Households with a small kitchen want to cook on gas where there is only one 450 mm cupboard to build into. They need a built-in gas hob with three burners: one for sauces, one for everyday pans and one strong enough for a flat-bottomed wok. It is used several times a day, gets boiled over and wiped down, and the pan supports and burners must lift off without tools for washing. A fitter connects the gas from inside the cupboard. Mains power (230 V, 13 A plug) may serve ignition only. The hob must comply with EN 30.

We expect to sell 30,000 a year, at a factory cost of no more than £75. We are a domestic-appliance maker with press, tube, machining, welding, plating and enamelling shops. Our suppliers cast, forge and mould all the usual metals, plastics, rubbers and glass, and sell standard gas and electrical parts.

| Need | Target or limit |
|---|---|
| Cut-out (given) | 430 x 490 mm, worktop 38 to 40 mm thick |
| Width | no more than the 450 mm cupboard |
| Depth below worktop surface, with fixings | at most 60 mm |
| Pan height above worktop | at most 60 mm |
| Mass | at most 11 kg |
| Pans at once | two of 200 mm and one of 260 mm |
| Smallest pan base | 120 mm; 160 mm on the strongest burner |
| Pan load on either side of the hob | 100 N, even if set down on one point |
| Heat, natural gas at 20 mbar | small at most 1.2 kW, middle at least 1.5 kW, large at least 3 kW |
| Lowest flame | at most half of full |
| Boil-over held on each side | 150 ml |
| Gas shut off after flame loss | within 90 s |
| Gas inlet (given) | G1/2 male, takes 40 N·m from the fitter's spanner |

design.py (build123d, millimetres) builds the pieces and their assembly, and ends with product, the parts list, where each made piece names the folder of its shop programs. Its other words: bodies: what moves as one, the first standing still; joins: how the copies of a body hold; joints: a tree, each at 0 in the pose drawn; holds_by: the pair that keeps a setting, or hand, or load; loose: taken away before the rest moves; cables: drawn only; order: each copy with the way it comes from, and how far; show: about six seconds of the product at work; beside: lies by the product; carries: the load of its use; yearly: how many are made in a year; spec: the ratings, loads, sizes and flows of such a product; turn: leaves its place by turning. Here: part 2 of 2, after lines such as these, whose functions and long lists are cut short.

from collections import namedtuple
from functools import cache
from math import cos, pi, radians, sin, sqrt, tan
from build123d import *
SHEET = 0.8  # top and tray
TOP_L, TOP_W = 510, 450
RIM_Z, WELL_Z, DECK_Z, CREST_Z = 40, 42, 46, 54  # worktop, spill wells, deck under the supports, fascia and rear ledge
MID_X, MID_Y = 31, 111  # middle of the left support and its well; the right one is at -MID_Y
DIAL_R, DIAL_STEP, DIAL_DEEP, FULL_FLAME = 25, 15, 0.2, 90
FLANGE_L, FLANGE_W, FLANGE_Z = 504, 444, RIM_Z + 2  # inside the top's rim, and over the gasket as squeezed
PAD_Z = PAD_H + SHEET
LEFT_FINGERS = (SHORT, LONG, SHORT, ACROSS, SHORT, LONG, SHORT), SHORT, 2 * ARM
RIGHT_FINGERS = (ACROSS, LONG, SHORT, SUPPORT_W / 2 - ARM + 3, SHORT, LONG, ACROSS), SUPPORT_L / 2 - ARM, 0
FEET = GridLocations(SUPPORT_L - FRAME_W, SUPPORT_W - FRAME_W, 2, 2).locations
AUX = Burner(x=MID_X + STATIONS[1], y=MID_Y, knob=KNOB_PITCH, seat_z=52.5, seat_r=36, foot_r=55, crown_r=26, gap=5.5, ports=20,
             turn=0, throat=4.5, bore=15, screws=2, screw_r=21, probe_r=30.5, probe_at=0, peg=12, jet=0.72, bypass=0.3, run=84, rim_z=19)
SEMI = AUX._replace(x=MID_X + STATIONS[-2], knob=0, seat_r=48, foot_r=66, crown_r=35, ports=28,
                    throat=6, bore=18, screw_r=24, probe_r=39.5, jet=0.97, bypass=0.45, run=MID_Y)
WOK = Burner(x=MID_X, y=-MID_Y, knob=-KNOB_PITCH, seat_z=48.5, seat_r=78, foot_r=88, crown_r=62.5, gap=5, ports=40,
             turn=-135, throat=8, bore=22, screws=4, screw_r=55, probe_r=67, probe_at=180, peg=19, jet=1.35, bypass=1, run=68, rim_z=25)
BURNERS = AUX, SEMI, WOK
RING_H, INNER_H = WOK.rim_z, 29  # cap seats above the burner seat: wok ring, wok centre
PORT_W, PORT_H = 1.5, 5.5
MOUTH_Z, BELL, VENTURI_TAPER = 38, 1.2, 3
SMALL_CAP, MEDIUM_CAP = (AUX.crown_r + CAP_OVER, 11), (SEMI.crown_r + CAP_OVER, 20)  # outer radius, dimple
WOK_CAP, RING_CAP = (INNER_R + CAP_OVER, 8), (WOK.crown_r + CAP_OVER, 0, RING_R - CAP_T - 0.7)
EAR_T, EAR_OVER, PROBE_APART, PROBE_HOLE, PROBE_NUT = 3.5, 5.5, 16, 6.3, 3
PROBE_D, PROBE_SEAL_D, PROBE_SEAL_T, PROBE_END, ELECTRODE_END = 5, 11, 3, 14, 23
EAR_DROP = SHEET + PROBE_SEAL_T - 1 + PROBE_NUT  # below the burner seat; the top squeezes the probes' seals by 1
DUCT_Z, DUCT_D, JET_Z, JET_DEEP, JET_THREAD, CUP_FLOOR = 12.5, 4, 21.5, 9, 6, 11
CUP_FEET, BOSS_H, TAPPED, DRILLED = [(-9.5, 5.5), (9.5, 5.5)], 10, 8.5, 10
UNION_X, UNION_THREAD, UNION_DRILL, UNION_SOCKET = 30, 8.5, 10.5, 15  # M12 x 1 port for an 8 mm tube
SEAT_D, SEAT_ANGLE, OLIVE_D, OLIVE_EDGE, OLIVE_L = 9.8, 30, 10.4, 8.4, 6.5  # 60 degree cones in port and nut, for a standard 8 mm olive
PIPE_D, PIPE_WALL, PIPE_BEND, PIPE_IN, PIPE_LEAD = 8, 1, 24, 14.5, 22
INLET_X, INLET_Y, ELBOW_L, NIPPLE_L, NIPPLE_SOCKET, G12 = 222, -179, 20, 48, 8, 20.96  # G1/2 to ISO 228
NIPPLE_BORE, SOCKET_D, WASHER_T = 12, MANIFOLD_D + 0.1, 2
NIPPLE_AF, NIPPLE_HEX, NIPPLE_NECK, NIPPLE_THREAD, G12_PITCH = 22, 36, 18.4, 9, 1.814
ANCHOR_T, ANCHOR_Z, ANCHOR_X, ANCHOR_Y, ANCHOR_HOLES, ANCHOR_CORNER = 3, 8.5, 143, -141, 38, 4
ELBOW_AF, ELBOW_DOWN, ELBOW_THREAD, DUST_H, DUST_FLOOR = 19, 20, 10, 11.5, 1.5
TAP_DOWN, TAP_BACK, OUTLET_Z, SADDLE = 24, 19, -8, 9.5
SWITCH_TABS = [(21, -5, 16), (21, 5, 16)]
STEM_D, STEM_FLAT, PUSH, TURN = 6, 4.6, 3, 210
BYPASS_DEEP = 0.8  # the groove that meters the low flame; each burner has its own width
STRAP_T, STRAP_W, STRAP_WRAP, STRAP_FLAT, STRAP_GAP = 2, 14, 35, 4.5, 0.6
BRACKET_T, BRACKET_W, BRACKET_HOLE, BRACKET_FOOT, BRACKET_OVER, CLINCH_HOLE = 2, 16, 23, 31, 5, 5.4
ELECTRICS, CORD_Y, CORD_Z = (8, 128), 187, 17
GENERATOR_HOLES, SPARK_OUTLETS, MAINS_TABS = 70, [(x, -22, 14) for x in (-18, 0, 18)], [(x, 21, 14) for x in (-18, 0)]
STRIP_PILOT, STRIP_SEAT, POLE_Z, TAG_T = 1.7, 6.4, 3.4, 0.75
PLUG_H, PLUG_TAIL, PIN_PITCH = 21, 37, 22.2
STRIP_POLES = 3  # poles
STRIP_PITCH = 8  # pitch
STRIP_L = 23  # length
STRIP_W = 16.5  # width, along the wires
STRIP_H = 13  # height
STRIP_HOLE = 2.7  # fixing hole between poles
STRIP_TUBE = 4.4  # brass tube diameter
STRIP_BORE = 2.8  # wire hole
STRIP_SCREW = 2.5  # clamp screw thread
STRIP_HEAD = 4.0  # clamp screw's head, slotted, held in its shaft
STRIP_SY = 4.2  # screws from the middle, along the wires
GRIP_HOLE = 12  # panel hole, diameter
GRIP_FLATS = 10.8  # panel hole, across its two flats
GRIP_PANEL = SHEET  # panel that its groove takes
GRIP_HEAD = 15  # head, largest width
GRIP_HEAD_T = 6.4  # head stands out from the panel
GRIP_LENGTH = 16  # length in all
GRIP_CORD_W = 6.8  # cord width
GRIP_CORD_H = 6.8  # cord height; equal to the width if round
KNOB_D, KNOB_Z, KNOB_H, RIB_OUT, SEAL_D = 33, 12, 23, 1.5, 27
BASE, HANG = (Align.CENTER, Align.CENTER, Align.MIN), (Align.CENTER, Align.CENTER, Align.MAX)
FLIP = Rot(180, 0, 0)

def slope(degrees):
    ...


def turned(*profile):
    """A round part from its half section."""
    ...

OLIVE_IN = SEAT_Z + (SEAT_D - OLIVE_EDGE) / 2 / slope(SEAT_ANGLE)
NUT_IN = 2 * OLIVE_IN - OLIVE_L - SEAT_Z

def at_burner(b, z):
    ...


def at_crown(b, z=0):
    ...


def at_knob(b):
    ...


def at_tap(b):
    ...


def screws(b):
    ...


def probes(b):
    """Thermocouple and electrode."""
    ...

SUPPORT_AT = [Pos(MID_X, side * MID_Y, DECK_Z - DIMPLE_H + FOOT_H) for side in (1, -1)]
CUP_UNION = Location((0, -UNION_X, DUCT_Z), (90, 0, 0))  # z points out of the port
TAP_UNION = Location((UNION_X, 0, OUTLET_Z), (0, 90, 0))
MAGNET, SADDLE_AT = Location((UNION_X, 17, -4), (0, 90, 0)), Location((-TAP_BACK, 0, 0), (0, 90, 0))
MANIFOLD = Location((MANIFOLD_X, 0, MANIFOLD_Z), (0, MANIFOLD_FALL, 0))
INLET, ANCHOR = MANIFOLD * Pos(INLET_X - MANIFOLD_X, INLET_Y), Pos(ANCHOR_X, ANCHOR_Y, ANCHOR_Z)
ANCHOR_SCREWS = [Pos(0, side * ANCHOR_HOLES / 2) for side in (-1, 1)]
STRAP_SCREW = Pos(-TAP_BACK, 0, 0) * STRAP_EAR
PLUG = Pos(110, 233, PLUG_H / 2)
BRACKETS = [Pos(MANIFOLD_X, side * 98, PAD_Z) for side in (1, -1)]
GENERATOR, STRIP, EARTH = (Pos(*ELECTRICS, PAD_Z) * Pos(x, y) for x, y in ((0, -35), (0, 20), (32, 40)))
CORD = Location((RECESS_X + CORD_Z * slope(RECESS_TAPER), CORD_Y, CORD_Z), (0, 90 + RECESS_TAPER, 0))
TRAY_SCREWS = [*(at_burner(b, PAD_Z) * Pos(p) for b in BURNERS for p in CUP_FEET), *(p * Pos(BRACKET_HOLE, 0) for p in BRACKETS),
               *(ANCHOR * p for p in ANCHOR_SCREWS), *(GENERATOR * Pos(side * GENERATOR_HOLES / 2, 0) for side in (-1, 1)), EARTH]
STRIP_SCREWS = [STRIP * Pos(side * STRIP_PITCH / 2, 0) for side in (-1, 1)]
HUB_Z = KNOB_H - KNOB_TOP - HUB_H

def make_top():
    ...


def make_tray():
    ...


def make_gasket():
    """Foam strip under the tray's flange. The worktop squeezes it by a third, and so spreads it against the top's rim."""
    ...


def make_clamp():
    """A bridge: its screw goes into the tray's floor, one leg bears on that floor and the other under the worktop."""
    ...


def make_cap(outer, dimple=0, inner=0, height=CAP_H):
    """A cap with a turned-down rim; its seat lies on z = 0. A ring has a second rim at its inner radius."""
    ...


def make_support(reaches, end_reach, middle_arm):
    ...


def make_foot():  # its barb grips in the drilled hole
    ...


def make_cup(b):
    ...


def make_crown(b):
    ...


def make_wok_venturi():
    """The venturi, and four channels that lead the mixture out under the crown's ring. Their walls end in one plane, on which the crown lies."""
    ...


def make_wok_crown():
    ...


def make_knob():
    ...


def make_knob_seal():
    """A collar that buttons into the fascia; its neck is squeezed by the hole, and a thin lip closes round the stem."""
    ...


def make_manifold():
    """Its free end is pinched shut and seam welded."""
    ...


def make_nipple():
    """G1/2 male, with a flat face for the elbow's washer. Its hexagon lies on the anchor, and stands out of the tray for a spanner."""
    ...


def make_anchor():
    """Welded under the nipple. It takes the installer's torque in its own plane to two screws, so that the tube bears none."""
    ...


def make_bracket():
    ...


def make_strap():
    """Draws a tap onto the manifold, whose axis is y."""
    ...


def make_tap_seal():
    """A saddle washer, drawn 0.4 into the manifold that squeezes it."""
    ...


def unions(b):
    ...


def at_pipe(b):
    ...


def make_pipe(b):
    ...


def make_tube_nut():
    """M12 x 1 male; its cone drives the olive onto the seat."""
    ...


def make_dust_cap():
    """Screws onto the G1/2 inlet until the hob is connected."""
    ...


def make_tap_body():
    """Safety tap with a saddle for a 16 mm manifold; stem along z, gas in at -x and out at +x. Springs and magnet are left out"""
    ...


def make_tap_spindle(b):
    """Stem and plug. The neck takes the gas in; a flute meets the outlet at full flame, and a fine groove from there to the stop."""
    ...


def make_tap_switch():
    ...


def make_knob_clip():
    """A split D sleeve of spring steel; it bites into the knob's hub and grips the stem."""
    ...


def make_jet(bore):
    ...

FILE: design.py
def make_olive():
    flank = (OLIVE_D - OLIVE_EDGE) / 2 / slope(SEAT_ANGLE)
    return turned((PIPE_D / 2, 0), (OLIVE_EDGE / 2, 0), (OLIVE_D / 2, flank), (OLIVE_D / 2, OLIVE_L - flank), (OLIVE_EDGE / 2, OLIVE_L), (PIPE_D / 2, OLIVE_L))

def ledge(b):
    """Height of the flame ports' floor above the cup's ear."""
    return EAR_DROP + b.rim_z - PORT_H


def make_electrode(b):
    """Ceramic body; its steel bush, with a collar and an M6 x 0.75 shank, is drawn in one with it"""
    r, top, tail = PROBE_D / 2, ledge(b) - 3, 5 - ELECTRODE_END
    return turned((0.4, tail), (2.2, tail), (2.2, -8), (3, -8), (3, 0), (5, 0), (5, PROBE_NUT), (r, PROBE_NUT), (r, top - 1), (r - 1, top), (0.4, top))


def make_electrode_pin(b):
    """Terminal, the wire through the ceramic, and the tip, whose spark jumps 3 to 4 mm to the crown's ledge."""
    top, tail = ledge(b) - 3, 5 - ELECTRODE_END
    return turned((0, -ELECTRODE_END), (1, -ELECTRODE_END), (1, tail), (0.4, tail), (0.4, top), (1, top), (1, top + 3.5), (0, top + 3.5))


def make_thermocouple(b):
    """Goes in tip first from below, up to its collar; the nut passes over the tip."""
    r, top = PROBE_D / 2, ledge(b) + 4.5
    return turned((0, -PROBE_END), (1.5, -PROBE_END), (1.5, -EAR_T - 4), (4.5, -EAR_T - 4), (4.5, -EAR_T), (3, -EAR_T), (3, PROBE_NUT), (r, PROBE_NUT),
                  (r, top - 10), (1.5, top - 8), (1.5, top - 1), (0, top))


def make_nut(d, across, height):
    with BuildPart() as nut:
        with BuildSketch():
            RegularPolygon(across / 2, 6, major_radius=False)
            Circle(d / 2, mode=Mode.SUBTRACT)
        extrude(amount=height)
    return nut.part


def make_clinch_nut():
    return turned((2, -0.9), (CLINCH_HOLE / 2, -0.9), (CLINCH_HOLE / 2, 0), (3.95, 0), (3.95, 2), (2, 2))


def make_screw(d, length, head, height):
    """Pan head with a cross recess."""
    with BuildPart() as screw:
        Cylinder(head / 2, height, align=BASE)
        fillet(screw.edges().group_by(Axis.Z)[-1], height / 2)
        Cylinder(d / 2, length, align=HANG)
        with Locations((0, 0, height)), PolarLocations(0, 2, 0, 180):
            Box(d, d / 5, height, mode=Mode.SUBTRACT)
    return screw.part


def make_washer(bore, outside, thickness):
    return turned((bore / 2, 0), (outside / 2, 0), (outside / 2, thickness), (bore / 2, thickness))


def make_elbow():
    """G1/2 male inlet pointing down, with a square body for a spanner. The union nut, toward -x, turns on the elbow but is drawn in one with it"""
    with BuildPart() as elbow:
        Box(ELBOW_AF, ELBOW_AF, ELBOW_AF)
        fillet(elbow.edges(), 2)
        Cylinder(9, ELBOW_DOWN, align=HANG)
        with Locations((0, 0, -ELBOW_DOWN)):
            Cylinder(G12 / 2, ELBOW_THREAD, align=BASE)
        with Locations(Rot(0, -90, 0)):
            Cylinder(9, ELBOW_L, align=BASE)
        with BuildSketch(Plane.YZ.offset(WASHER_T + 3 - ELBOW_L)):
            RegularPolygon(12, 6, major_radius=False)
        extrude(amount=-WASHER_T - 11)
        with Locations(Location((WASHER_T - ELBOW_L, 0, 0), (0, 90, 0))):
            Cylinder(G12 / 2, 12, align=HANG, mode=Mode.SUBTRACT)
        with Locations(Rot(0, -90, 0), FLIP):
            Cylinder(NIPPLE_BORE / 2, 30, align=BASE, mode=Mode.SUBTRACT)
        Sphere(NIPPLE_BORE / 2 + 0.2, mode=Mode.SUBTRACT)
    return elbow.part


def make_generator():
    with BuildPart() as generator:
        Box(58, 26, 22, align=BASE)
        fillet(generator.edges().filter_by(Axis.Z), 2)
        with BuildSketch():
            SlotCenterToCenter(GENERATOR_HOLES, 12)
            with GridLocations(GENERATOR_HOLES, 0, 2, 1):
                Circle(2, mode=Mode.SUBTRACT)
        extrude(amount=8)
        with Locations([Location(p, (90, 0, 0)) for p in SPARK_OUTLETS]):
            Cylinder(4, 9, align=HANG)
        with Locations(MAINS_TABS):
            Box(4.8, 8, 0.8, align=(Align.CENTER, Align.MAX, Align.CENTER))
    return generator.part


def make_strip_housing():
    mid = 1.2 + STRIP_TUBE / 2
    with BuildPart() as housing:
        with BuildSketch():
            Rectangle(STRIP_L - 2, STRIP_HOLE + 2.4)  # the web that joins the poles
        extrude(amount=2.5)
        with GridLocations(STRIP_PITCH, 1, STRIP_POLES, 1):
            Box(STRIP_PITCH - 1, STRIP_W, mid + STRIP_TUBE / 2 + 0.8, align=(Align.CENTER, Align.CENTER, Align.MIN))
            with Locations((0, -STRIP_SY), (0, STRIP_SY)):
                Cylinder(STRIP_HEAD / 2 + 1.05, STRIP_H, align=(Align.CENTER, Align.CENTER, Align.MIN))
        with GridLocations(STRIP_PITCH, 1, STRIP_POLES - 1, 1):
            Cylinder(STRIP_HOLE / 2, 3 * STRIP_H, mode=Mode.SUBTRACT)  # for the fixing screws, whose heads sit between the towers
        with GridLocations(STRIP_PITCH, 1, STRIP_POLES, 1):
            with Locations(Location((0, 0, mid), (90, 0, 0))):
                Cylinder(STRIP_TUBE / 2 + 0.03, STRIP_W + 1, mode=Mode.SUBTRACT)
            with Locations((0, -STRIP_SY, mid), (0, STRIP_SY, mid)):
                Cylinder(STRIP_SCREW / 2 + 0.5, STRIP_H, align=(Align.CENTER, Align.CENTER, Align.MIN), mode=Mode.SUBTRACT)
            with Locations((0, -STRIP_SY, mid + STRIP_TUBE / 2), (0, STRIP_SY, mid + STRIP_TUBE / 2)):
                Cylinder(STRIP_HEAD / 2 + 0.25, STRIP_H, align=(Align.CENTER, Align.CENTER, Align.MIN), mode=Mode.SUBTRACT)  # room for the head to come down
    return housing.part


def make_strip_tubes():
    with BuildPart() as tubes:
        with GridLocations(STRIP_PITCH, 1, STRIP_POLES, 1):
            with Locations(Location((0, 0, 1.2 + STRIP_TUBE / 2), (90, 0, 0))):
                Cylinder(STRIP_TUBE / 2, STRIP_W - 4)
                Cylinder(STRIP_BORE / 2, STRIP_W, mode=Mode.SUBTRACT)
            with Locations((0, -STRIP_SY, 1.2 + STRIP_TUBE / 2), (0, STRIP_SY, 1.2 + STRIP_TUBE / 2)):
                Cylinder(STRIP_SCREW / 2 + 0.03, STRIP_H, align=(Align.CENTER, Align.CENTER, Align.MIN), mode=Mode.SUBTRACT)
    return tubes.part


def make_strip_screws():
    tip = 1.2 + STRIP_TUBE / 2 + STRIP_BORE / 2
    with BuildPart() as screws:
        with GridLocations(STRIP_PITCH, 1, STRIP_POLES, 1):
            with Locations((0, -STRIP_SY, tip), (0, STRIP_SY, tip)):
                Cylinder(STRIP_SCREW / 2, STRIP_H - 1.5 - tip, align=(Align.CENTER, Align.CENTER, Align.MIN))
            with Locations((0, -STRIP_SY, STRIP_H - 1.5), (0, STRIP_SY, STRIP_H - 1.5)):
                Cylinder(STRIP_HEAD / 2, 0.7 * STRIP_SCREW, align=(Align.CENTER, Align.CENTER, Align.MAX))
                Box(STRIP_HEAD + 1, 0.8, 1.8, mode=Mode.SUBTRACT)
    return screws.part


def make_earth_tag():
    with BuildPart() as tag:
        with BuildSketch():
            Circle(4)
            Rectangle(8, 2.8, align=(Align.MIN, Align.CENTER))
            Circle(2.15, mode=Mode.SUBTRACT)
        extrude(amount=TAG_T)
        with Locations(Location((6.5, 0, 1.65), (0, 90, 0))):
            Cylinder(1.65, 10, align=BASE)
    return tag.part

def make_grip_bushing():
    tail, corner = GRIP_LENGTH - GRIP_HEAD_T, min(GRIP_CORD_W, GRIP_CORD_H) / 2 - 0.01
    with BuildPart() as bushing:
        Cylinder(GRIP_HOLE / 2 - 0.1, GRIP_PANEL + 0.1, align=(Align.CENTER, Align.CENTER, Align.MAX))
        with Locations((0, 0, -tail)):
            Cone(GRIP_HOLE / 2 - 0.9, GRIP_HOLE / 2 + 0.5, tail - GRIP_PANEL - 0.1, align=(Align.CENTER, Align.CENTER, Align.MIN))  # snaps behind the panel
        Box(2 * GRIP_HOLE, GRIP_FLATS - 0.2, 2 * GRIP_LENGTH, mode=Mode.INTERSECT)
        with BuildSketch():
            Circle(GRIP_HEAD / 2)
            Rectangle(GRIP_HEAD, GRIP_FLATS + 2.4, mode=Mode.INTERSECT)
        extrude(amount=GRIP_HEAD_T)
        fillet(bushing.faces().sort_by(Axis.Z)[-1].edges(), 0.8)
        with BuildSketch(Plane.XY.offset(-tail)):
            RectangleRounded(GRIP_CORD_W, GRIP_CORD_H, corner)
        extrude(amount=GRIP_LENGTH, mode=Mode.SUBTRACT)
        for y, z in ((0.5, -tail), (-0.5, -0.35 * tail), (0.5, 0.4 * GRIP_HEAD_T)):
            with BuildSketch(Plane.XY.offset(z)):
                with Locations((0, y)):
                    RectangleRounded(GRIP_CORD_W, GRIP_CORD_H, corner)
            extrude(amount=0.4 * tail, mode=Mode.SUBTRACT)  # what stays between are the ridges that bend and grip the cord
        with Locations((0, 0, -tail)):
            Box(2 * GRIP_HOLE, 0.3, tail, align=(Align.CENTER, Align.CENTER, Align.MIN), mode=Mode.SUBTRACT)  # split between the halves
        with Locations((0, 0, 0)):
            Box(GRIP_HEAD, 0.3, GRIP_HEAD_T, align=(Align.MAX, Align.CENTER, Align.MIN), mode=Mode.SUBTRACT)  # the other side of the head is the hinge
    return bushing.part


def make_plug():
    """BS 1363, lying on its back; its 3 A fuse is in the live pole."""
    with BuildPart() as plug:
        with BuildSketch():
            RectangleRounded(50, 49, 10)
        extrude(amount=PLUG_H / 2, both=True)
        Cylinder(5, PLUG_TAIL, rotation=(0, 90, 0), align=BASE)
        with Locations((-PIN_PITCH / 2, 0, PLUG_H / 2)):
            Box(8, 4, 22.7, align=BASE)
        with Locations((PIN_PITCH / 2, 0, PLUG_H / 2)), GridLocations(0, PIN_PITCH, 1, 2):
            Box(4, 6.35, 17.7, align=BASE)
    return plug.part


if __name__ == "__main__":
    foot, screw, probe_nut, tube_nut, olive = make_foot(), make_screw(4, 8, 8, 3.1), make_nut(6, 10, PROBE_NUT), make_tube_nut(), make_olive()
    tap, switch, strap, tap_seal, bracket = make_tap_body(), make_tap_switch(), make_strap(), make_tap_seal(), make_bracket()

    electrode, pin, thermocouple, knob_seal = make_electrode(AUX), make_electrode_pin(AUX), make_thermocouple(AUX), make_knob_seal()
    strip_screw, clamp_screw, clamp, clinch_nut = make_screw(2.2, 9.5, 4.2, 1.8), make_screw(4.2, 19, 8, 3.4), make_clamp(), make_clinch_nut()
    probe_seal = make_washer(PROBE_D - 0.3, PROBE_SEAL_D, PROBE_SEAL_T)
    saddles = [at_tap(b) * Pos(-TAP_BACK, 0, 0) for b in BURNERS]
    ears = [[at_burner(b, b.seat_z - EAR_DROP) * p for p in probes(b)] for b in BURNERS]
    assembly = Compound(children=[
        Location() * make_tray(),  # Tray-1
        Location() * make_top(),  # Top-1
        Pos(0, 0, FLANGE_Z) * make_gasket(),  # Gasket-1
        SUPPORT_AT[0] * make_support(*LEFT_FINGERS),  # Left support-1
        SUPPORT_AT[1] * make_support(*RIGHT_FINGERS),  # Right support-1
        *[s * p * foot for s in SUPPORT_AT for p in FEET],  # Foot
        at_burner(AUX, PAD_Z) * make_cup(AUX),  # Small cup-1
        at_burner(SEMI, PAD_Z) * make_cup(SEMI),  # Medium cup-1
        at_burner(WOK, PAD_Z) * make_cup(WOK),  # Wok cup-1
        at_burner(AUX, PAD_Z + JET_Z) * make_jet(AUX.jet),  # Small jet-1
        at_burner(SEMI, PAD_Z + JET_Z) * make_jet(SEMI.jet),  # Medium jet-1
        at_burner(WOK, PAD_Z + JET_Z) * make_jet(WOK.jet),  # Wok jet-1
        at_crown(AUX) * make_crown(AUX),  # Small crown-1
        at_crown(SEMI) * make_crown(SEMI),  # Medium crown-1
        at_crown(WOK) * make_wok_crown(),  # Wok crown-1
        at_crown(WOK) * make_wok_venturi(),  # Wok venturi-1
        at_crown(AUX, AUX.rim_z) * make_cap(*SMALL_CAP),  # Small cap-1
        at_crown(SEMI, SEMI.rim_z) * make_cap(*MEDIUM_CAP),  # Medium cap-1
        at_crown(WOK, INNER_H) * make_cap(*WOK_CAP),  # Wok cap-1
        at_crown(WOK, RING_H) * make_cap(*RING_CAP),  # Wok ring cap-1
        *[p * thermocouple for p, _ in ears[:2]],  # Thermocouple
        *[p * electrode for _, p in ears[:2]],  # Electrode
        *[p * pin for _, p in ears[:2]],  # Electrode pin
        ears[2][0] * make_thermocouple(WOK),  # Wok thermocouple-1
        ears[2][1] * make_electrode(WOK),  # Wok electrode-1
        ears[2][1] * make_electrode_pin(WOK),  # Wok electrode pin-1
        *[p * probe_nut for over, under in ears for p in (over, under * Pos(0, 0, -EAR_T) * FLIP)],  # Probe nut
        *[p * Pos(0, 0, EAR_DROP - SHEET - PROBE_SEAL_T) * probe_seal for pair in ears for p in pair],  # Probe seal
        *[at_knob(b) * Pos(0, 0, KNOB_Z) * make_knob() for b in BURNERS],  # Knob
        *[at_knob(b) * Pos(0, 0, KNOB_Z + HUB_Z) * make_knob_clip() for b in BURNERS],  # Knob clip
        *[at_knob(b) * knob_seal for b in BURNERS],  # Knob seal
        *[at_tap(b) * tap for b in BURNERS],  # Tap
        at_tap(AUX) * make_tap_spindle(AUX),  # Small tap spindle-1
        at_tap(SEMI) * make_tap_spindle(SEMI),  # Medium tap spindle-1
        at_tap(WOK) * make_tap_spindle(WOK),  # Tap spindle-1
        *[at_tap(b) * switch for b in BURNERS],  # Ignition switch
        *[at_tap(b) * SADDLE_AT * tap_seal for b in BURNERS],  # Tap seal
        *[p * strap for p in saddles],  # Tap strap
        *[at_tap(b) * STRAP_SCREW * screw for b in BURNERS],  # Strap screw
        MANIFOLD * make_manifold(),  # Manifold-1
        INLET * Location((-ELBOW_L - NIPPLE_L, 0, 0), (0, 90, 30)) * make_nipple(),  # Inlet nipple-1
        ANCHOR * make_anchor(),  # Inlet anchor-1
        INLET * Location((-ELBOW_L, 0, 0), (0, 90, 0)) * make_washer(NIPPLE_BORE, 18.5, WASHER_T),  # Inlet washer-1
        INLET * make_elbow(),  # Inlet elbow-1
        INLET * Pos(0, 0, -ELBOW_DOWN - DUST_FLOOR) * make_dust_cap(),  # Dust cap-1
        *[p * bracket for p in BRACKETS],  # Manifold bracket
        *[p * Pos(BRACKET_HOLE, 0, BRACKET_T) * clinch_nut for p in BRACKETS],  # Clinch nut
        *[ANCHOR * p * Pos(0, 0, ANCHOR_T) * clinch_nut for p in ANCHOR_SCREWS],  # Clinch nut
        at_pipe(AUX) * make_pipe(AUX),  # Small pipe-1
        at_pipe(SEMI) * make_pipe(SEMI),  # Medium pipe-1
        at_pipe(WOK) * make_pipe(WOK),  # Wok pipe-1
        *[p * Pos(0, 0, -NUT_IN) * tube_nut for b in BURNERS for p in unions(b)],  # Tube nut
        *[p * Pos(0, 0, -OLIVE_IN) * olive for b in BURNERS for p in unions(b)],  # Olive
        *[p * Pos(0, 0, -SHEET) * FLIP * screw for p in TRAY_SCREWS],  # Tray screw
        *[at_burner(b, b.seat_z) * p * screw for b in BURNERS for p in screws(b)],  # Top screw
        GENERATOR * make_generator(),  # Spark generator-1
        STRIP * make_strip_housing(),  # Terminal strip-1
        STRIP * make_strip_tubes(),  # Terminal tubes-1
        STRIP * make_strip_screws(),  # Terminal screws-1
        *[p * Pos(0, 0, STRIP_SEAT) * strip_screw for p in STRIP_SCREWS],  # Strip screw
        EARTH * make_earth_tag(),  # Earth tag-1
        EARTH * Pos(0, 0, TAG_T) * make_washer(4.1, 7.6, 0.9),  # Lock washer-1
        EARTH * Pos(0, 0, TAG_T + 0.9) * make_nut(4, 7, 3.2),  # Earth nut-1
        CORD * Pos(0, 0, 0.1) * make_grip_bushing(),  # Cord grip-1
        PLUG * make_plug(),  # Mains plug-1
        *[Pos(x, y) * clamp for x in (-120, -35) for y in (215, 240)],  # Worktop clamp
        *[Pos(x, 215, 3.4) * FLIP * clamp_screw for x in range(15, 60, 12)],  # Clamp screw
    ])


SIZES = list(zip(("Small", "Medium", "Wok"), BURNERS, (1, 2, 3)))
SUPPORTS = ("Left", 4), ("Right", 8)  # with the number of its last foot
UP, DOWN = (0, 0, 1), (0, 0, -1)
STEM, OUTLET, ALONG = (tuple(axis.direction) for axis in (at_knob(AUX).z_axis, at_knob(AUX).x_axis, INLET.x_axis))


def named(name, last, first=1):
    return [f"{name}-{k}" for k in range(first, last + 1)]


def point(place, *offset):
    return tuple((place * Pos(*offset)).position)


def made(name, material, finish, **more):
    return {name: {"folder": name.lower().replace(" ", "_"), "material": material, "finish": finish, **more}}


def bought(name, sold_as, material, finish, **more):
    return {name: {"bought": sold_as, "material": material, "finish": finish, **more}}


def thread(male, d, pitch, place, start, end):
    return {"male": male, "d": d, "pitch": pitch, "from": point(place, 0, 0, start), "to": point(place, 0, 0, end)}


def cup_threads(b):
    top = Pos(0, 0, b.seat_z - SHEET - PAD_Z)
    return [thread(False, 12, 1, CUP_UNION, 0, -UNION_THREAD), thread(False, 6, 0.75, Pos(), JET_Z, JET_Z - JET_THREAD),
            *(thread(False, 4, 0.7, top * p, 0, -BOSS_H) for p in screws(b)), *(thread(False, 4, 0.7, Pos(p), 0, TAPPED) for p in CUP_FEET)]


def bought_probes(b, thermocouple, electrode):
    sold_as = f"hob spark electrode M6x0.75, ceramic 5 x {ledge(b) + ELECTRODE_END - 8:.0f}, 15 kV"
    return {**bought(thermocouple, f"gas thermocouple M6x0.75, tip {ledge(b) + 8:.0f} from its collar, with lead and plug, 30 mV", "brass", "brass",
                     threads=[thread(True, 6, 0.75, Pos(), PROBE_NUT, -EAR_T)]),  # its tip is nickel alloy
            **bought(electrode, sold_as, "alumina ceramic", "white glazed ceramic", threads=[thread(True, 6, 0.75, Pos(), 0, -8)]),
            **bought(f"{electrode} pin", sold_as, "heat-resisting steel", "stainless steel")}


def put(copies, way=UP, travel=60):
    return {"put": [copies] if isinstance(copies, str) else copies, "from": tuple(way), "travel": travel}


def lead(d, finish, *points):
    """A wire that runs smoothly through the points."""
    way = [Vector(p) for p in points]
    ahead = [(b - a).normalized() for a, b in zip(way, way[1:])]
    return {"d": d, "finish": finish, "through": [["frame", tuple(p), tuple((u + v).normalized())] for p, u, v in zip(way, ahead[:1] + ahead, ahead + ahead[-1:])]}


def probe_lead(b, k, end):
    """The first points of a lead that hangs from a thermocouple (0) or an electrode (1)."""
    place = at_burner(b, b.seat_z - EAR_DROP) * probes(b)[k]
    return point(place, 0, 0, -end), point(place, 0, 0, -end - 4), point(place, 12, 0, -end - 8)


def tab(b, k, out=0):
    return point(at_tap(b) * Pos(SWITCH_TABS[k]), out, 0, 0)


def pole(k, y, up=0):
    """Live, neutral and earth are 0, 1 and 2; y runs along the terminal."""
    return point(STRIP, (k - 1) * STRIP_PITCH, y, POLE_Z + up)


CORES, SWITCHED, SHEATH_END = ("brown silicone", "blue silicone", "green silicone"), "red silicone", (24, CORD_Y - 3, 10)
THERMOCOUPLE_WAYS = [(-45, 78, 31), (-110, 80, 32)], [(170, 70, 34), (60, 30, 34), (-110, 18, 32)], [(98, -38, 25), (60, -24, 30), (-20, -36, 31), (-110, -44, 32)]
SPARK_WAYS = [(-33, 102, 19), (-38, 68, 19)], [(190, 90, 14), (160, 58, 26), (60, 48, 20)], [(78, -30, 16), (45, 5, 26), (12, 35, 20)]
cables = [  # the 1.5 m cord is drawn short, and receptacles and boots are left off the leads' ends
    lead(GRIP_CORD_W, "black rubber", point(PLUG, PLUG_TAIL, 0, 0), point(PLUG, 70, 0, -2), (216, 220, 5), (216, 194, 5), point(CORD, 0, 0, 16), point(CORD, 0, 0, 0),
         point(CORD, 0, 0, -16), (120, CORD_Y, 18), (60, CORD_Y, 11), SHEATH_END),
    *(lead(2, CORES[k], SHEATH_END, pole(k, 20), pole(k, 2)) for k in (0, 1)),
    lead(2, CORES[2], SHEATH_END, pole(0, 34, 14), pole(2, 20), pole(2, 2)),  # the longest core, so that earth is the last to pull out
    lead(2, CORES[2], pole(2, -2), pole(2, -12), point(EARTH, 5, -28, 6), point(EARTH, 26, -14, 6), point(EARTH, 24, 0, 2), point(EARTH, 16, 0, 1.65)),
    lead(2, CORES[1], pole(1, -2), pole(1, -12), point(GENERATOR * Pos(MAINS_TABS[1]), 0, 6, 0), point(GENERATOR, *MAINS_TABS[1])),
    lead(2, CORES[0], pole(0, -2), pole(0, -11), (-25, 142, 14), (-110, 150, 24), (-152, 104, 32), (-168, 70, 38), tab(AUX, 1, 5), tab(AUX, 1)),
    lead(2, SWITCHED, point(GENERATOR, *MAINS_TABS[0]), point(GENERATOR * Pos(MAINS_TABS[0]), 0, 6, 0), (-40, 142, 22), (-105, 144, 28), (-146, 96, 33), (-168, 62, 38), tab(AUX, 0, 5), tab(AUX, 0)),
    *(lead(2, colour, tab(a, k), tab(a, k, 4), (-186 + 4 * k, (a.knob + b.knob) / 2, 36), tab(b, k, 4), tab(b, k))
      for a, b in ((AUX, SEMI), (SEMI, WOK)) for k, colour in enumerate((SWITCHED, CORES[0]))),
    *(lead(2.5, "white silicone", *probe_lead(b, 1, ELECTRODE_END), *way, point(GENERATOR * Pos(SPARK_OUTLETS[k]), 0, -8, 0), point(GENERATOR, *SPARK_OUTLETS[k]))
      for b, way, k in zip(BURNERS, SPARK_WAYS, (0, 2, 1))),
    *(lead(2, "copper", *probe_lead(b, 0, PROBE_END), *way, point(at_tap(b) * MAGNET, 0, 0, 14), point(at_tap(b) * MAGNET, 0, 0, 4)) for b, way in zip(BURNERS, THERMOCOUPLE_WAYS)),
]

TAP = ("hob gas tap for 16 mm manifold, flame failure device, ignition switch 250 V 1 A, 5 kW, one each with a low-flame bypass of "
       + " / ".join(f"{b.bypass * BYPASS_DEEP:.2f}" for b in BURNERS) + " mm2")
SPINDLES = {1: "Small tap spindle", 2: "Medium tap spindle", 3: "Tap spindle"}  # each tap is matched to its burner; the last is the wok's
TERMINALS = "terminal strip, 3 poles, 2.5 mm2, 450 V, 24 A"
PROBES = [("Thermocouple-1", "Electrode-1", "Electrode pin-1"), ("Thermocouple-2", "Electrode-2", "Electrode pin-2"),
          ("Wok thermocouple-1", "Wok electrode-1", "Wok electrode pin-1")]
CLAMPS = GridLocations(STRIP_PITCH, 2 * STRIP_SY, STRIP_POLES, 2).locations
TOP_SCREWS = sum(b.screws for b in BURNERS)
KIT = named("Worktop clamp", 4) + named("Clamp screw", 4)

# The hob stands on its tray as sold, with its four clamps beside it. In use, rim and gasket lie on a worktop and the clamps pull them down.
product = {
    "name": "Built-in gas hob, three burners",
    "yearly": 30000,
    "pieces": {  # "paint" on supports and caps is vitreous enamel
        **made("Top", "stainless steel 304", "brushed stainless steel"),
        **made("Tray", "galvanised steel DX51D", "zinc steel"),
        **made("Left support", "cast iron", "#262626 paint"),
        **made("Right support", "cast iron", "#262626 paint"),
        **made("Foot", "silicone", "black rubber"),
        **{k: v for size, b, _ in SIZES for k, v in {
            **made(f"{size} cup", "aluminium A380", "aluminium", threads=cup_threads(b)),
            **made(f"{size} crown", "aluminium A380", "aluminium"),
            **made(f"{size} cap", "steel DC01", "#3a3a3a paint"),
            **made(f"{size} pipe", "aluminium 3003-H14", "aluminium"),
            **bought(f"{size} jet", f"gas jet M6x0.75, {b.jet} mm", "brass", "brass", threads=[thread(True, 6, 0.75, Pos(), 0, -4.5)])}.items()},
        **made("Wok venturi", "aluminium A380", "aluminium"),
        **made("Wok ring cap", "steel DC01", "#3a3a3a paint"),
        **made("Knob", "PC-ABS", "chrome"),
        **made("Knob seal", "silicone", "black rubber"),
        **made("Manifold", "mild steel S235", "zinc steel"),
        **made("Inlet anchor", "steel DC01", "zinc steel"),
        **made("Worktop clamp", "galvanised steel DX51D", "zinc steel"),
        **made("Inlet nipple", "mild steel S235", "zinc steel", threads=[thread(True, G12, G12_PITCH, Pos(), NIPPLE_L, NIPPLE_L - NIPPLE_THREAD)]),
        **made("Manifold bracket", "steel DC01", "zinc steel"),
        **made("Tap strap", "galvanised steel DX51D", "zinc steel"),
        **made("Tap seal", "rubber NBR", "black rubber"),
        **made("Tube nut", "brass C360", "brass", threads=[thread(True, 12, 1, Pos(), 0, UNION_THREAD)]),
        **bought("Tap", TAP, "aluminium", "aluminium", grams=75, threads=[
            thread(False, 12, 1, TAP_UNION, 0, -UNION_THREAD), thread(False, 4, 0.7, STRAP_SCREW, -STRAP_T - STRAP_GAP, -10)]),
        **{k: v for name in SPINDLES.values() for k, v in bought(name, TAP, "brass", "brass").items()},
        **bought("Ignition switch", TAP, "PA6", "brown plastic"),
        **bought("Knob clip", "knob spring clip for a 6 mm D stem", "spring steel", "blackened steel", flexible=True),

        **bought_probes(AUX, "Thermocouple", "Electrode"),
        **bought_probes(WOK, "Wok thermocouple", "Wok electrode"),
        **bought("Probe seal", "closed-cell silicone foam washer 4.7 x 11 x 3, 230 C", "silicone foam", "black rubber"),
        **bought("Gasket", "self-adhesive closed-cell foam strip 10 x 3, 1.9 m", "EPDM foam", "grey rubber", grams=6),
        **bought("Olive", "compression olive for 8 mm tube", "brass", "brass"),
        **bought("Inlet washer", "flat gas sealing washer G1/2, 12 x 18.5 x 2", "fibre", "green plastic"),
        **bought("Inlet elbow", "gas union elbow G1/2 nut x G1/2 male", "brass", "brass", threads=[
            thread(False, G12, G12_PITCH, Rot(0, -90, 0), ELBOW_L, ELBOW_L + 9), thread(True, G12, G12_PITCH, FLIP, ELBOW_DOWN, ELBOW_DOWN - ELBOW_THREAD)]),
        **bought("Dust cap", "screw-on thread protection cap G1/2", "LDPE", "black plastic", threads=[thread(False, G12, G12_PITCH, Pos(), DUST_H, DUST_FLOOR)]),
        **bought("Spark generator", "spark generator 230 V 0.6 W, 3 outlets, 15 kV, feet with M4 inserts", "PBT-GF30 V0", "red plastic", grams=70,
                 threads=[thread(False, 4, 0.7, Pos(side * GENERATOR_HOLES / 2, 0), 0, 8) for side in (-1, 1)]),
        **bought("Terminal strip", TERMINALS, "PA6", "white plastic"),
        **bought("Terminal tubes", TERMINALS, "brass", "brass", threads=[thread(False, STRIP_SCREW, 0.45, p, 4.8, 5.4) for p in CLAMPS]),
        # drawn open, as sold; each is tightened onto its wire
        **bought("Terminal screws", TERMINALS, "zinc steel", "zinc steel", threads=[thread(True, STRIP_SCREW, 0.45, p, 4.8, 9.75) for p in CLAMPS]),
        **bought("Earth tag", "crimp ring terminal M4, 0.5-1.5 mm2", "copper, tinned", "tin"),
        **bought("Lock washer", "spring lock washer M4, DIN 127 B, 4.1 x 7.6 x 0.9", "spring steel", "zinc steel"),
        **bought("Cord grip", "strain relief bushing for 0.8 sheet, hole 12 x 10.8, round cord 6.8", "PA6", "black plastic"),
        **bought("Mains plug", "moulded earthed mains plug BS 1363 with 3 A fuse, on heat-resisting cord 3 x 0.75 mm2", "PVC", "black plastic", grams=140),
        **{name: {"bought": "ISO7045 M4x8"} for name in ("Strap screw", "Tray screw")},
        "Top screw": {"bought": "ISO7045 M4x8", "material": "stainless steel 304", "finish": "stainless steel"},
        "Clamp screw": {"bought": "TAPPING 4.2x19"},
        "Strip screw": {"bought": "TAPPING 2.2x9.5"},
        "Clinch nut": {"bought": "CLINCH M4"},
        "Probe nut": {"bought": "ISO4035 M6x0.75"},
        "Earth nut": {"bought": "ISO4032 M4"},
    },
    "bodies": {"frame": ["Tray-1"], **{f"knob {k}": [f"Knob-{k}", f"Knob clip-{k}", f"{SPINDLES[k]}-1"] for k in (1, 2, 3)},
               **{f"{side} support": [f"{side} support-1", *named("Foot", last, last - 3)] for side, last in SUPPORTS}},

    "joins": [
        *([f"Foot-{k + 1}", f"{side} support-1", "press"] for k, side in enumerate(["Left"] * 4 + ["Right"] * 4)),
        *([piece, "Top-1", "rests"] for piece in ("Small crown-1", "Medium crown-1", "Wok venturi-1")),
        ["Small cap-1", "Small crown-1", "rests"], ["Medium cap-1", "Medium crown-1", "rests"], ["Wok ring cap-1", "Wok crown-1", "rests"],
        ["Wok crown-1", "Wok venturi-1", "rests"], ["Wok cap-1", "Wok crown-1", "rests"],
        *([f"Knob clip-{k}", copy, "clamp"] for k in (1, 2, 3) for copy in (f"Knob-{k}", f"{SPINDLES[k]}-1")),
        *([f"Knob seal-{k}", "Top-1", "snap"] for k in (1, 2, 3)),
        *([f"Tap strap-{k}", "Manifold-1", "clamp"] for k in (1, 2, 3)),
        *([f"Olive-{2 * k - end}", f"{size} pipe-1", "crimp"] for size, _, k in SIZES for end in (0, 1)),  # swaged on by tightening its nut
        *([piece, "Manifold-1", "weld"] for piece in ["Inlet nipple-1", *named("Manifold bracket", 2)]), ["Inlet anchor-1", "Inlet nipple-1", "weld"],  # TIG, in a jig
        *([f"Clinch nut-{k}", piece, "press"] for k, piece in enumerate([*named("Manifold bracket", 2), *["Inlet anchor-1"] * 2], 1)),
        ["Cord grip-1", "Tray-1", "snap"],
        ["Gasket-1", "Tray-1", "glue"],  # by its own adhesive
    ],
    # A knob leaves 0 only while it is pushed in. Catch, stops, return spring and the greased cone that holds the setting are inside the tap
    "joints": [{"name": f"{size.lower()} tap", "type": "turn-slide", "on": "frame", "moves": f"knob {k}", "at": point(at_tap(b), 0, 0, 0), "axis": STEM,
                "range": {"slide": [-PUSH, 0], "turn": [0, TURN]}, "holds_by": [f"Tap-{k}", f"{SPINDLES[k]}-1"]} for size, b, k in SIZES]
    # The supports stand with their rubber feet in the top's dimples, and are lifted off
    + [{"name": f"lift {side.lower()} support", "type": "slide", "on": "frame", "moves": f"{side} support", "at": (MID_X, y, DECK_Z), "axis": UP,
        "range": [0, 60], "loose": True} for (side, _), y in zip(SUPPORTS, (MID_Y, -MID_Y))],
    "cables": cables,
    "order": [
        {"group": "manifold", "steps": [  # plated before the nuts are pressed in
            put("Manifold-1"), put("Inlet nipple-1", ALONG), put([*named("Manifold bracket", 2), "Inlet anchor-1"], DOWN), put(named("Clinch nut", 4))]},
        *({"group": f"tap {k}", "steps": [put([f"Tap-{k}", f"{SPINDLES[k]}-1", f"Ignition switch-{k}"]), put(f"Tap seal-{k}", -Vector(OUTLET))]} for k in (1, 2, 3)),
        *({"group": f"pipe {k}", "steps": [put(f"{size} pipe-1"), *(put(f"{piece}-{2 * k - 1 + end}", -unions(b)[end].z_axis.direction, 30)
                                                                     for end in (0, 1) for piece in ("Tube nut", "Olive"))]} for size, b, k in SIZES),
        *({"group": f"cup {k}", "steps": [put(f"{size} cup-1"), put(f"{size} jet-1"), put(PROBES[k - 1][0], DOWN), put(list(PROBES[k - 1][1:])),
                                          put(f"Probe nut-{2 * k - 1}"), put(f"Probe nut-{2 * k}", DOWN), put(named("Probe seal", 2 * k, 2 * k - 1))]} for size, _, k in SIZES),
        {"group": "gas train", "steps": [  # the tube nuts get their last turn, and all joints a leak test, once it is screwed to the tray
            put("@manifold"), *(put(f"@tap {k}", OUTLET) for k in (1, 2, 3)),
            {"put": named("Tap strap", 3), "path": [(0, STRAP_W + 2, 0), (-30, 0, 0)]}, put(named("Strap screw", 3), (at_tap(SEMI) * STRAP_SCREW).z_axis.direction),
            *(step for _, b, k in SIZES for step in (put(f"@pipe {k}", OUTLET, 25), put(f"@cup {k}", -unions(b)[1].z_axis.direction, 25)))]},
        put("Tray-1"), put("@gas train", travel=80), put("Spark generator-1"), put(["Terminal strip-1", "Terminal tubes-1", "Terminal screws-1"]), put(named("Strip screw", 2)),
        put(named("Tray screw", len(TRAY_SCREWS)), DOWN), put("Earth tag-1"), put("Lock washer-1"), put("Earth nut-1"),  # the last tray screw serves only as earth stud
        put("Cord grip-1", CORD.z_axis.direction), put("Mains plug-1", (0, 1, 0)),
        put("Inlet washer-1", ALONG), put("Inlet elbow-1", ALONG), put("Dust cap-1", DOWN), put("Gasket-1", DOWN),
        put("Top-1"), put(named("Top screw", TOP_SCREWS)), put(named("Knob seal", 3), STEM),
        *(step for k in (1, 2, 3) for step in ({"group": f"knob {k}", "steps": [put(f"Knob-{k}"), put(f"Knob clip-{k}", -Vector(STEM))]}, put(f"@knob {k}", STEM))),
        put(["Small crown-1", "Medium crown-1", "Wok venturi-1"]), put("Wok crown-1"), put([*(f"{size} cap-1" for size, _, _ in SIZES), "Wok ring cap-1"]),
        *(step for side, last in SUPPORTS for step in (
            {"group": side, "steps": [put(f"{side} support-1"), put(named("Foot", last, last - 3), DOWN)]}, put(f"@{side}"))),
        put(KIT, (0, 1, 0)),
    ],
    "beside": KIT,
    "show": [
        *(step for tap in ("wok tap", "medium tap", "small tap") for step in (
            {"move": {f"{tap}.slide": -PUSH}, "seconds": 0.3}, {"move": {f"{tap}.turn": FULL_FLAME}, "seconds": 0.7}, {"move": {f"{tap}.slide": 0}, "seconds": 0.3})),
        {"move": {f"{size.lower()} tap.turn": TURN for size, _, _ in SIZES}, "seconds": 1},
        {"move": {f"{size.lower()} tap.turn": 0 for size, _, _ in SIZES}, "seconds": 1.2},
    ],
    "carries": [{"on": ["Left support-1"], "newtons": 100}, {"on": ["Right support-1"], "newtons": 100}],
    "spec": {  # the watts are the spark's; on natural gas at 20 mbar the jets give 1.0, 1.8 and 3.5 kW
        "size": [TOP_L, None, None], "grams": 9900, "volts": 230, "watts": 0.6, "mates": [["Inlet elbow-1", "G1/2"]],
        "hot": {f"{size} cap-1": 350 for size in ("Small", "Medium", "Wok", "Wok ring")},
        "flows": [{"of": "natural gas", "bar": 0.02, "in": point(INLET, 0, 0, 3 - ELBOW_DOWN), "out": point(at_burner(b, MOUTH_Z), 0, 0, 5), "bore": b.jet,
                   "open": {f"{size.lower()} tap.turn": FULL_FLAME}, "shut": {f"{size.lower()} tap.turn": 0}} for size, b, _ in SIZES],
    },
}
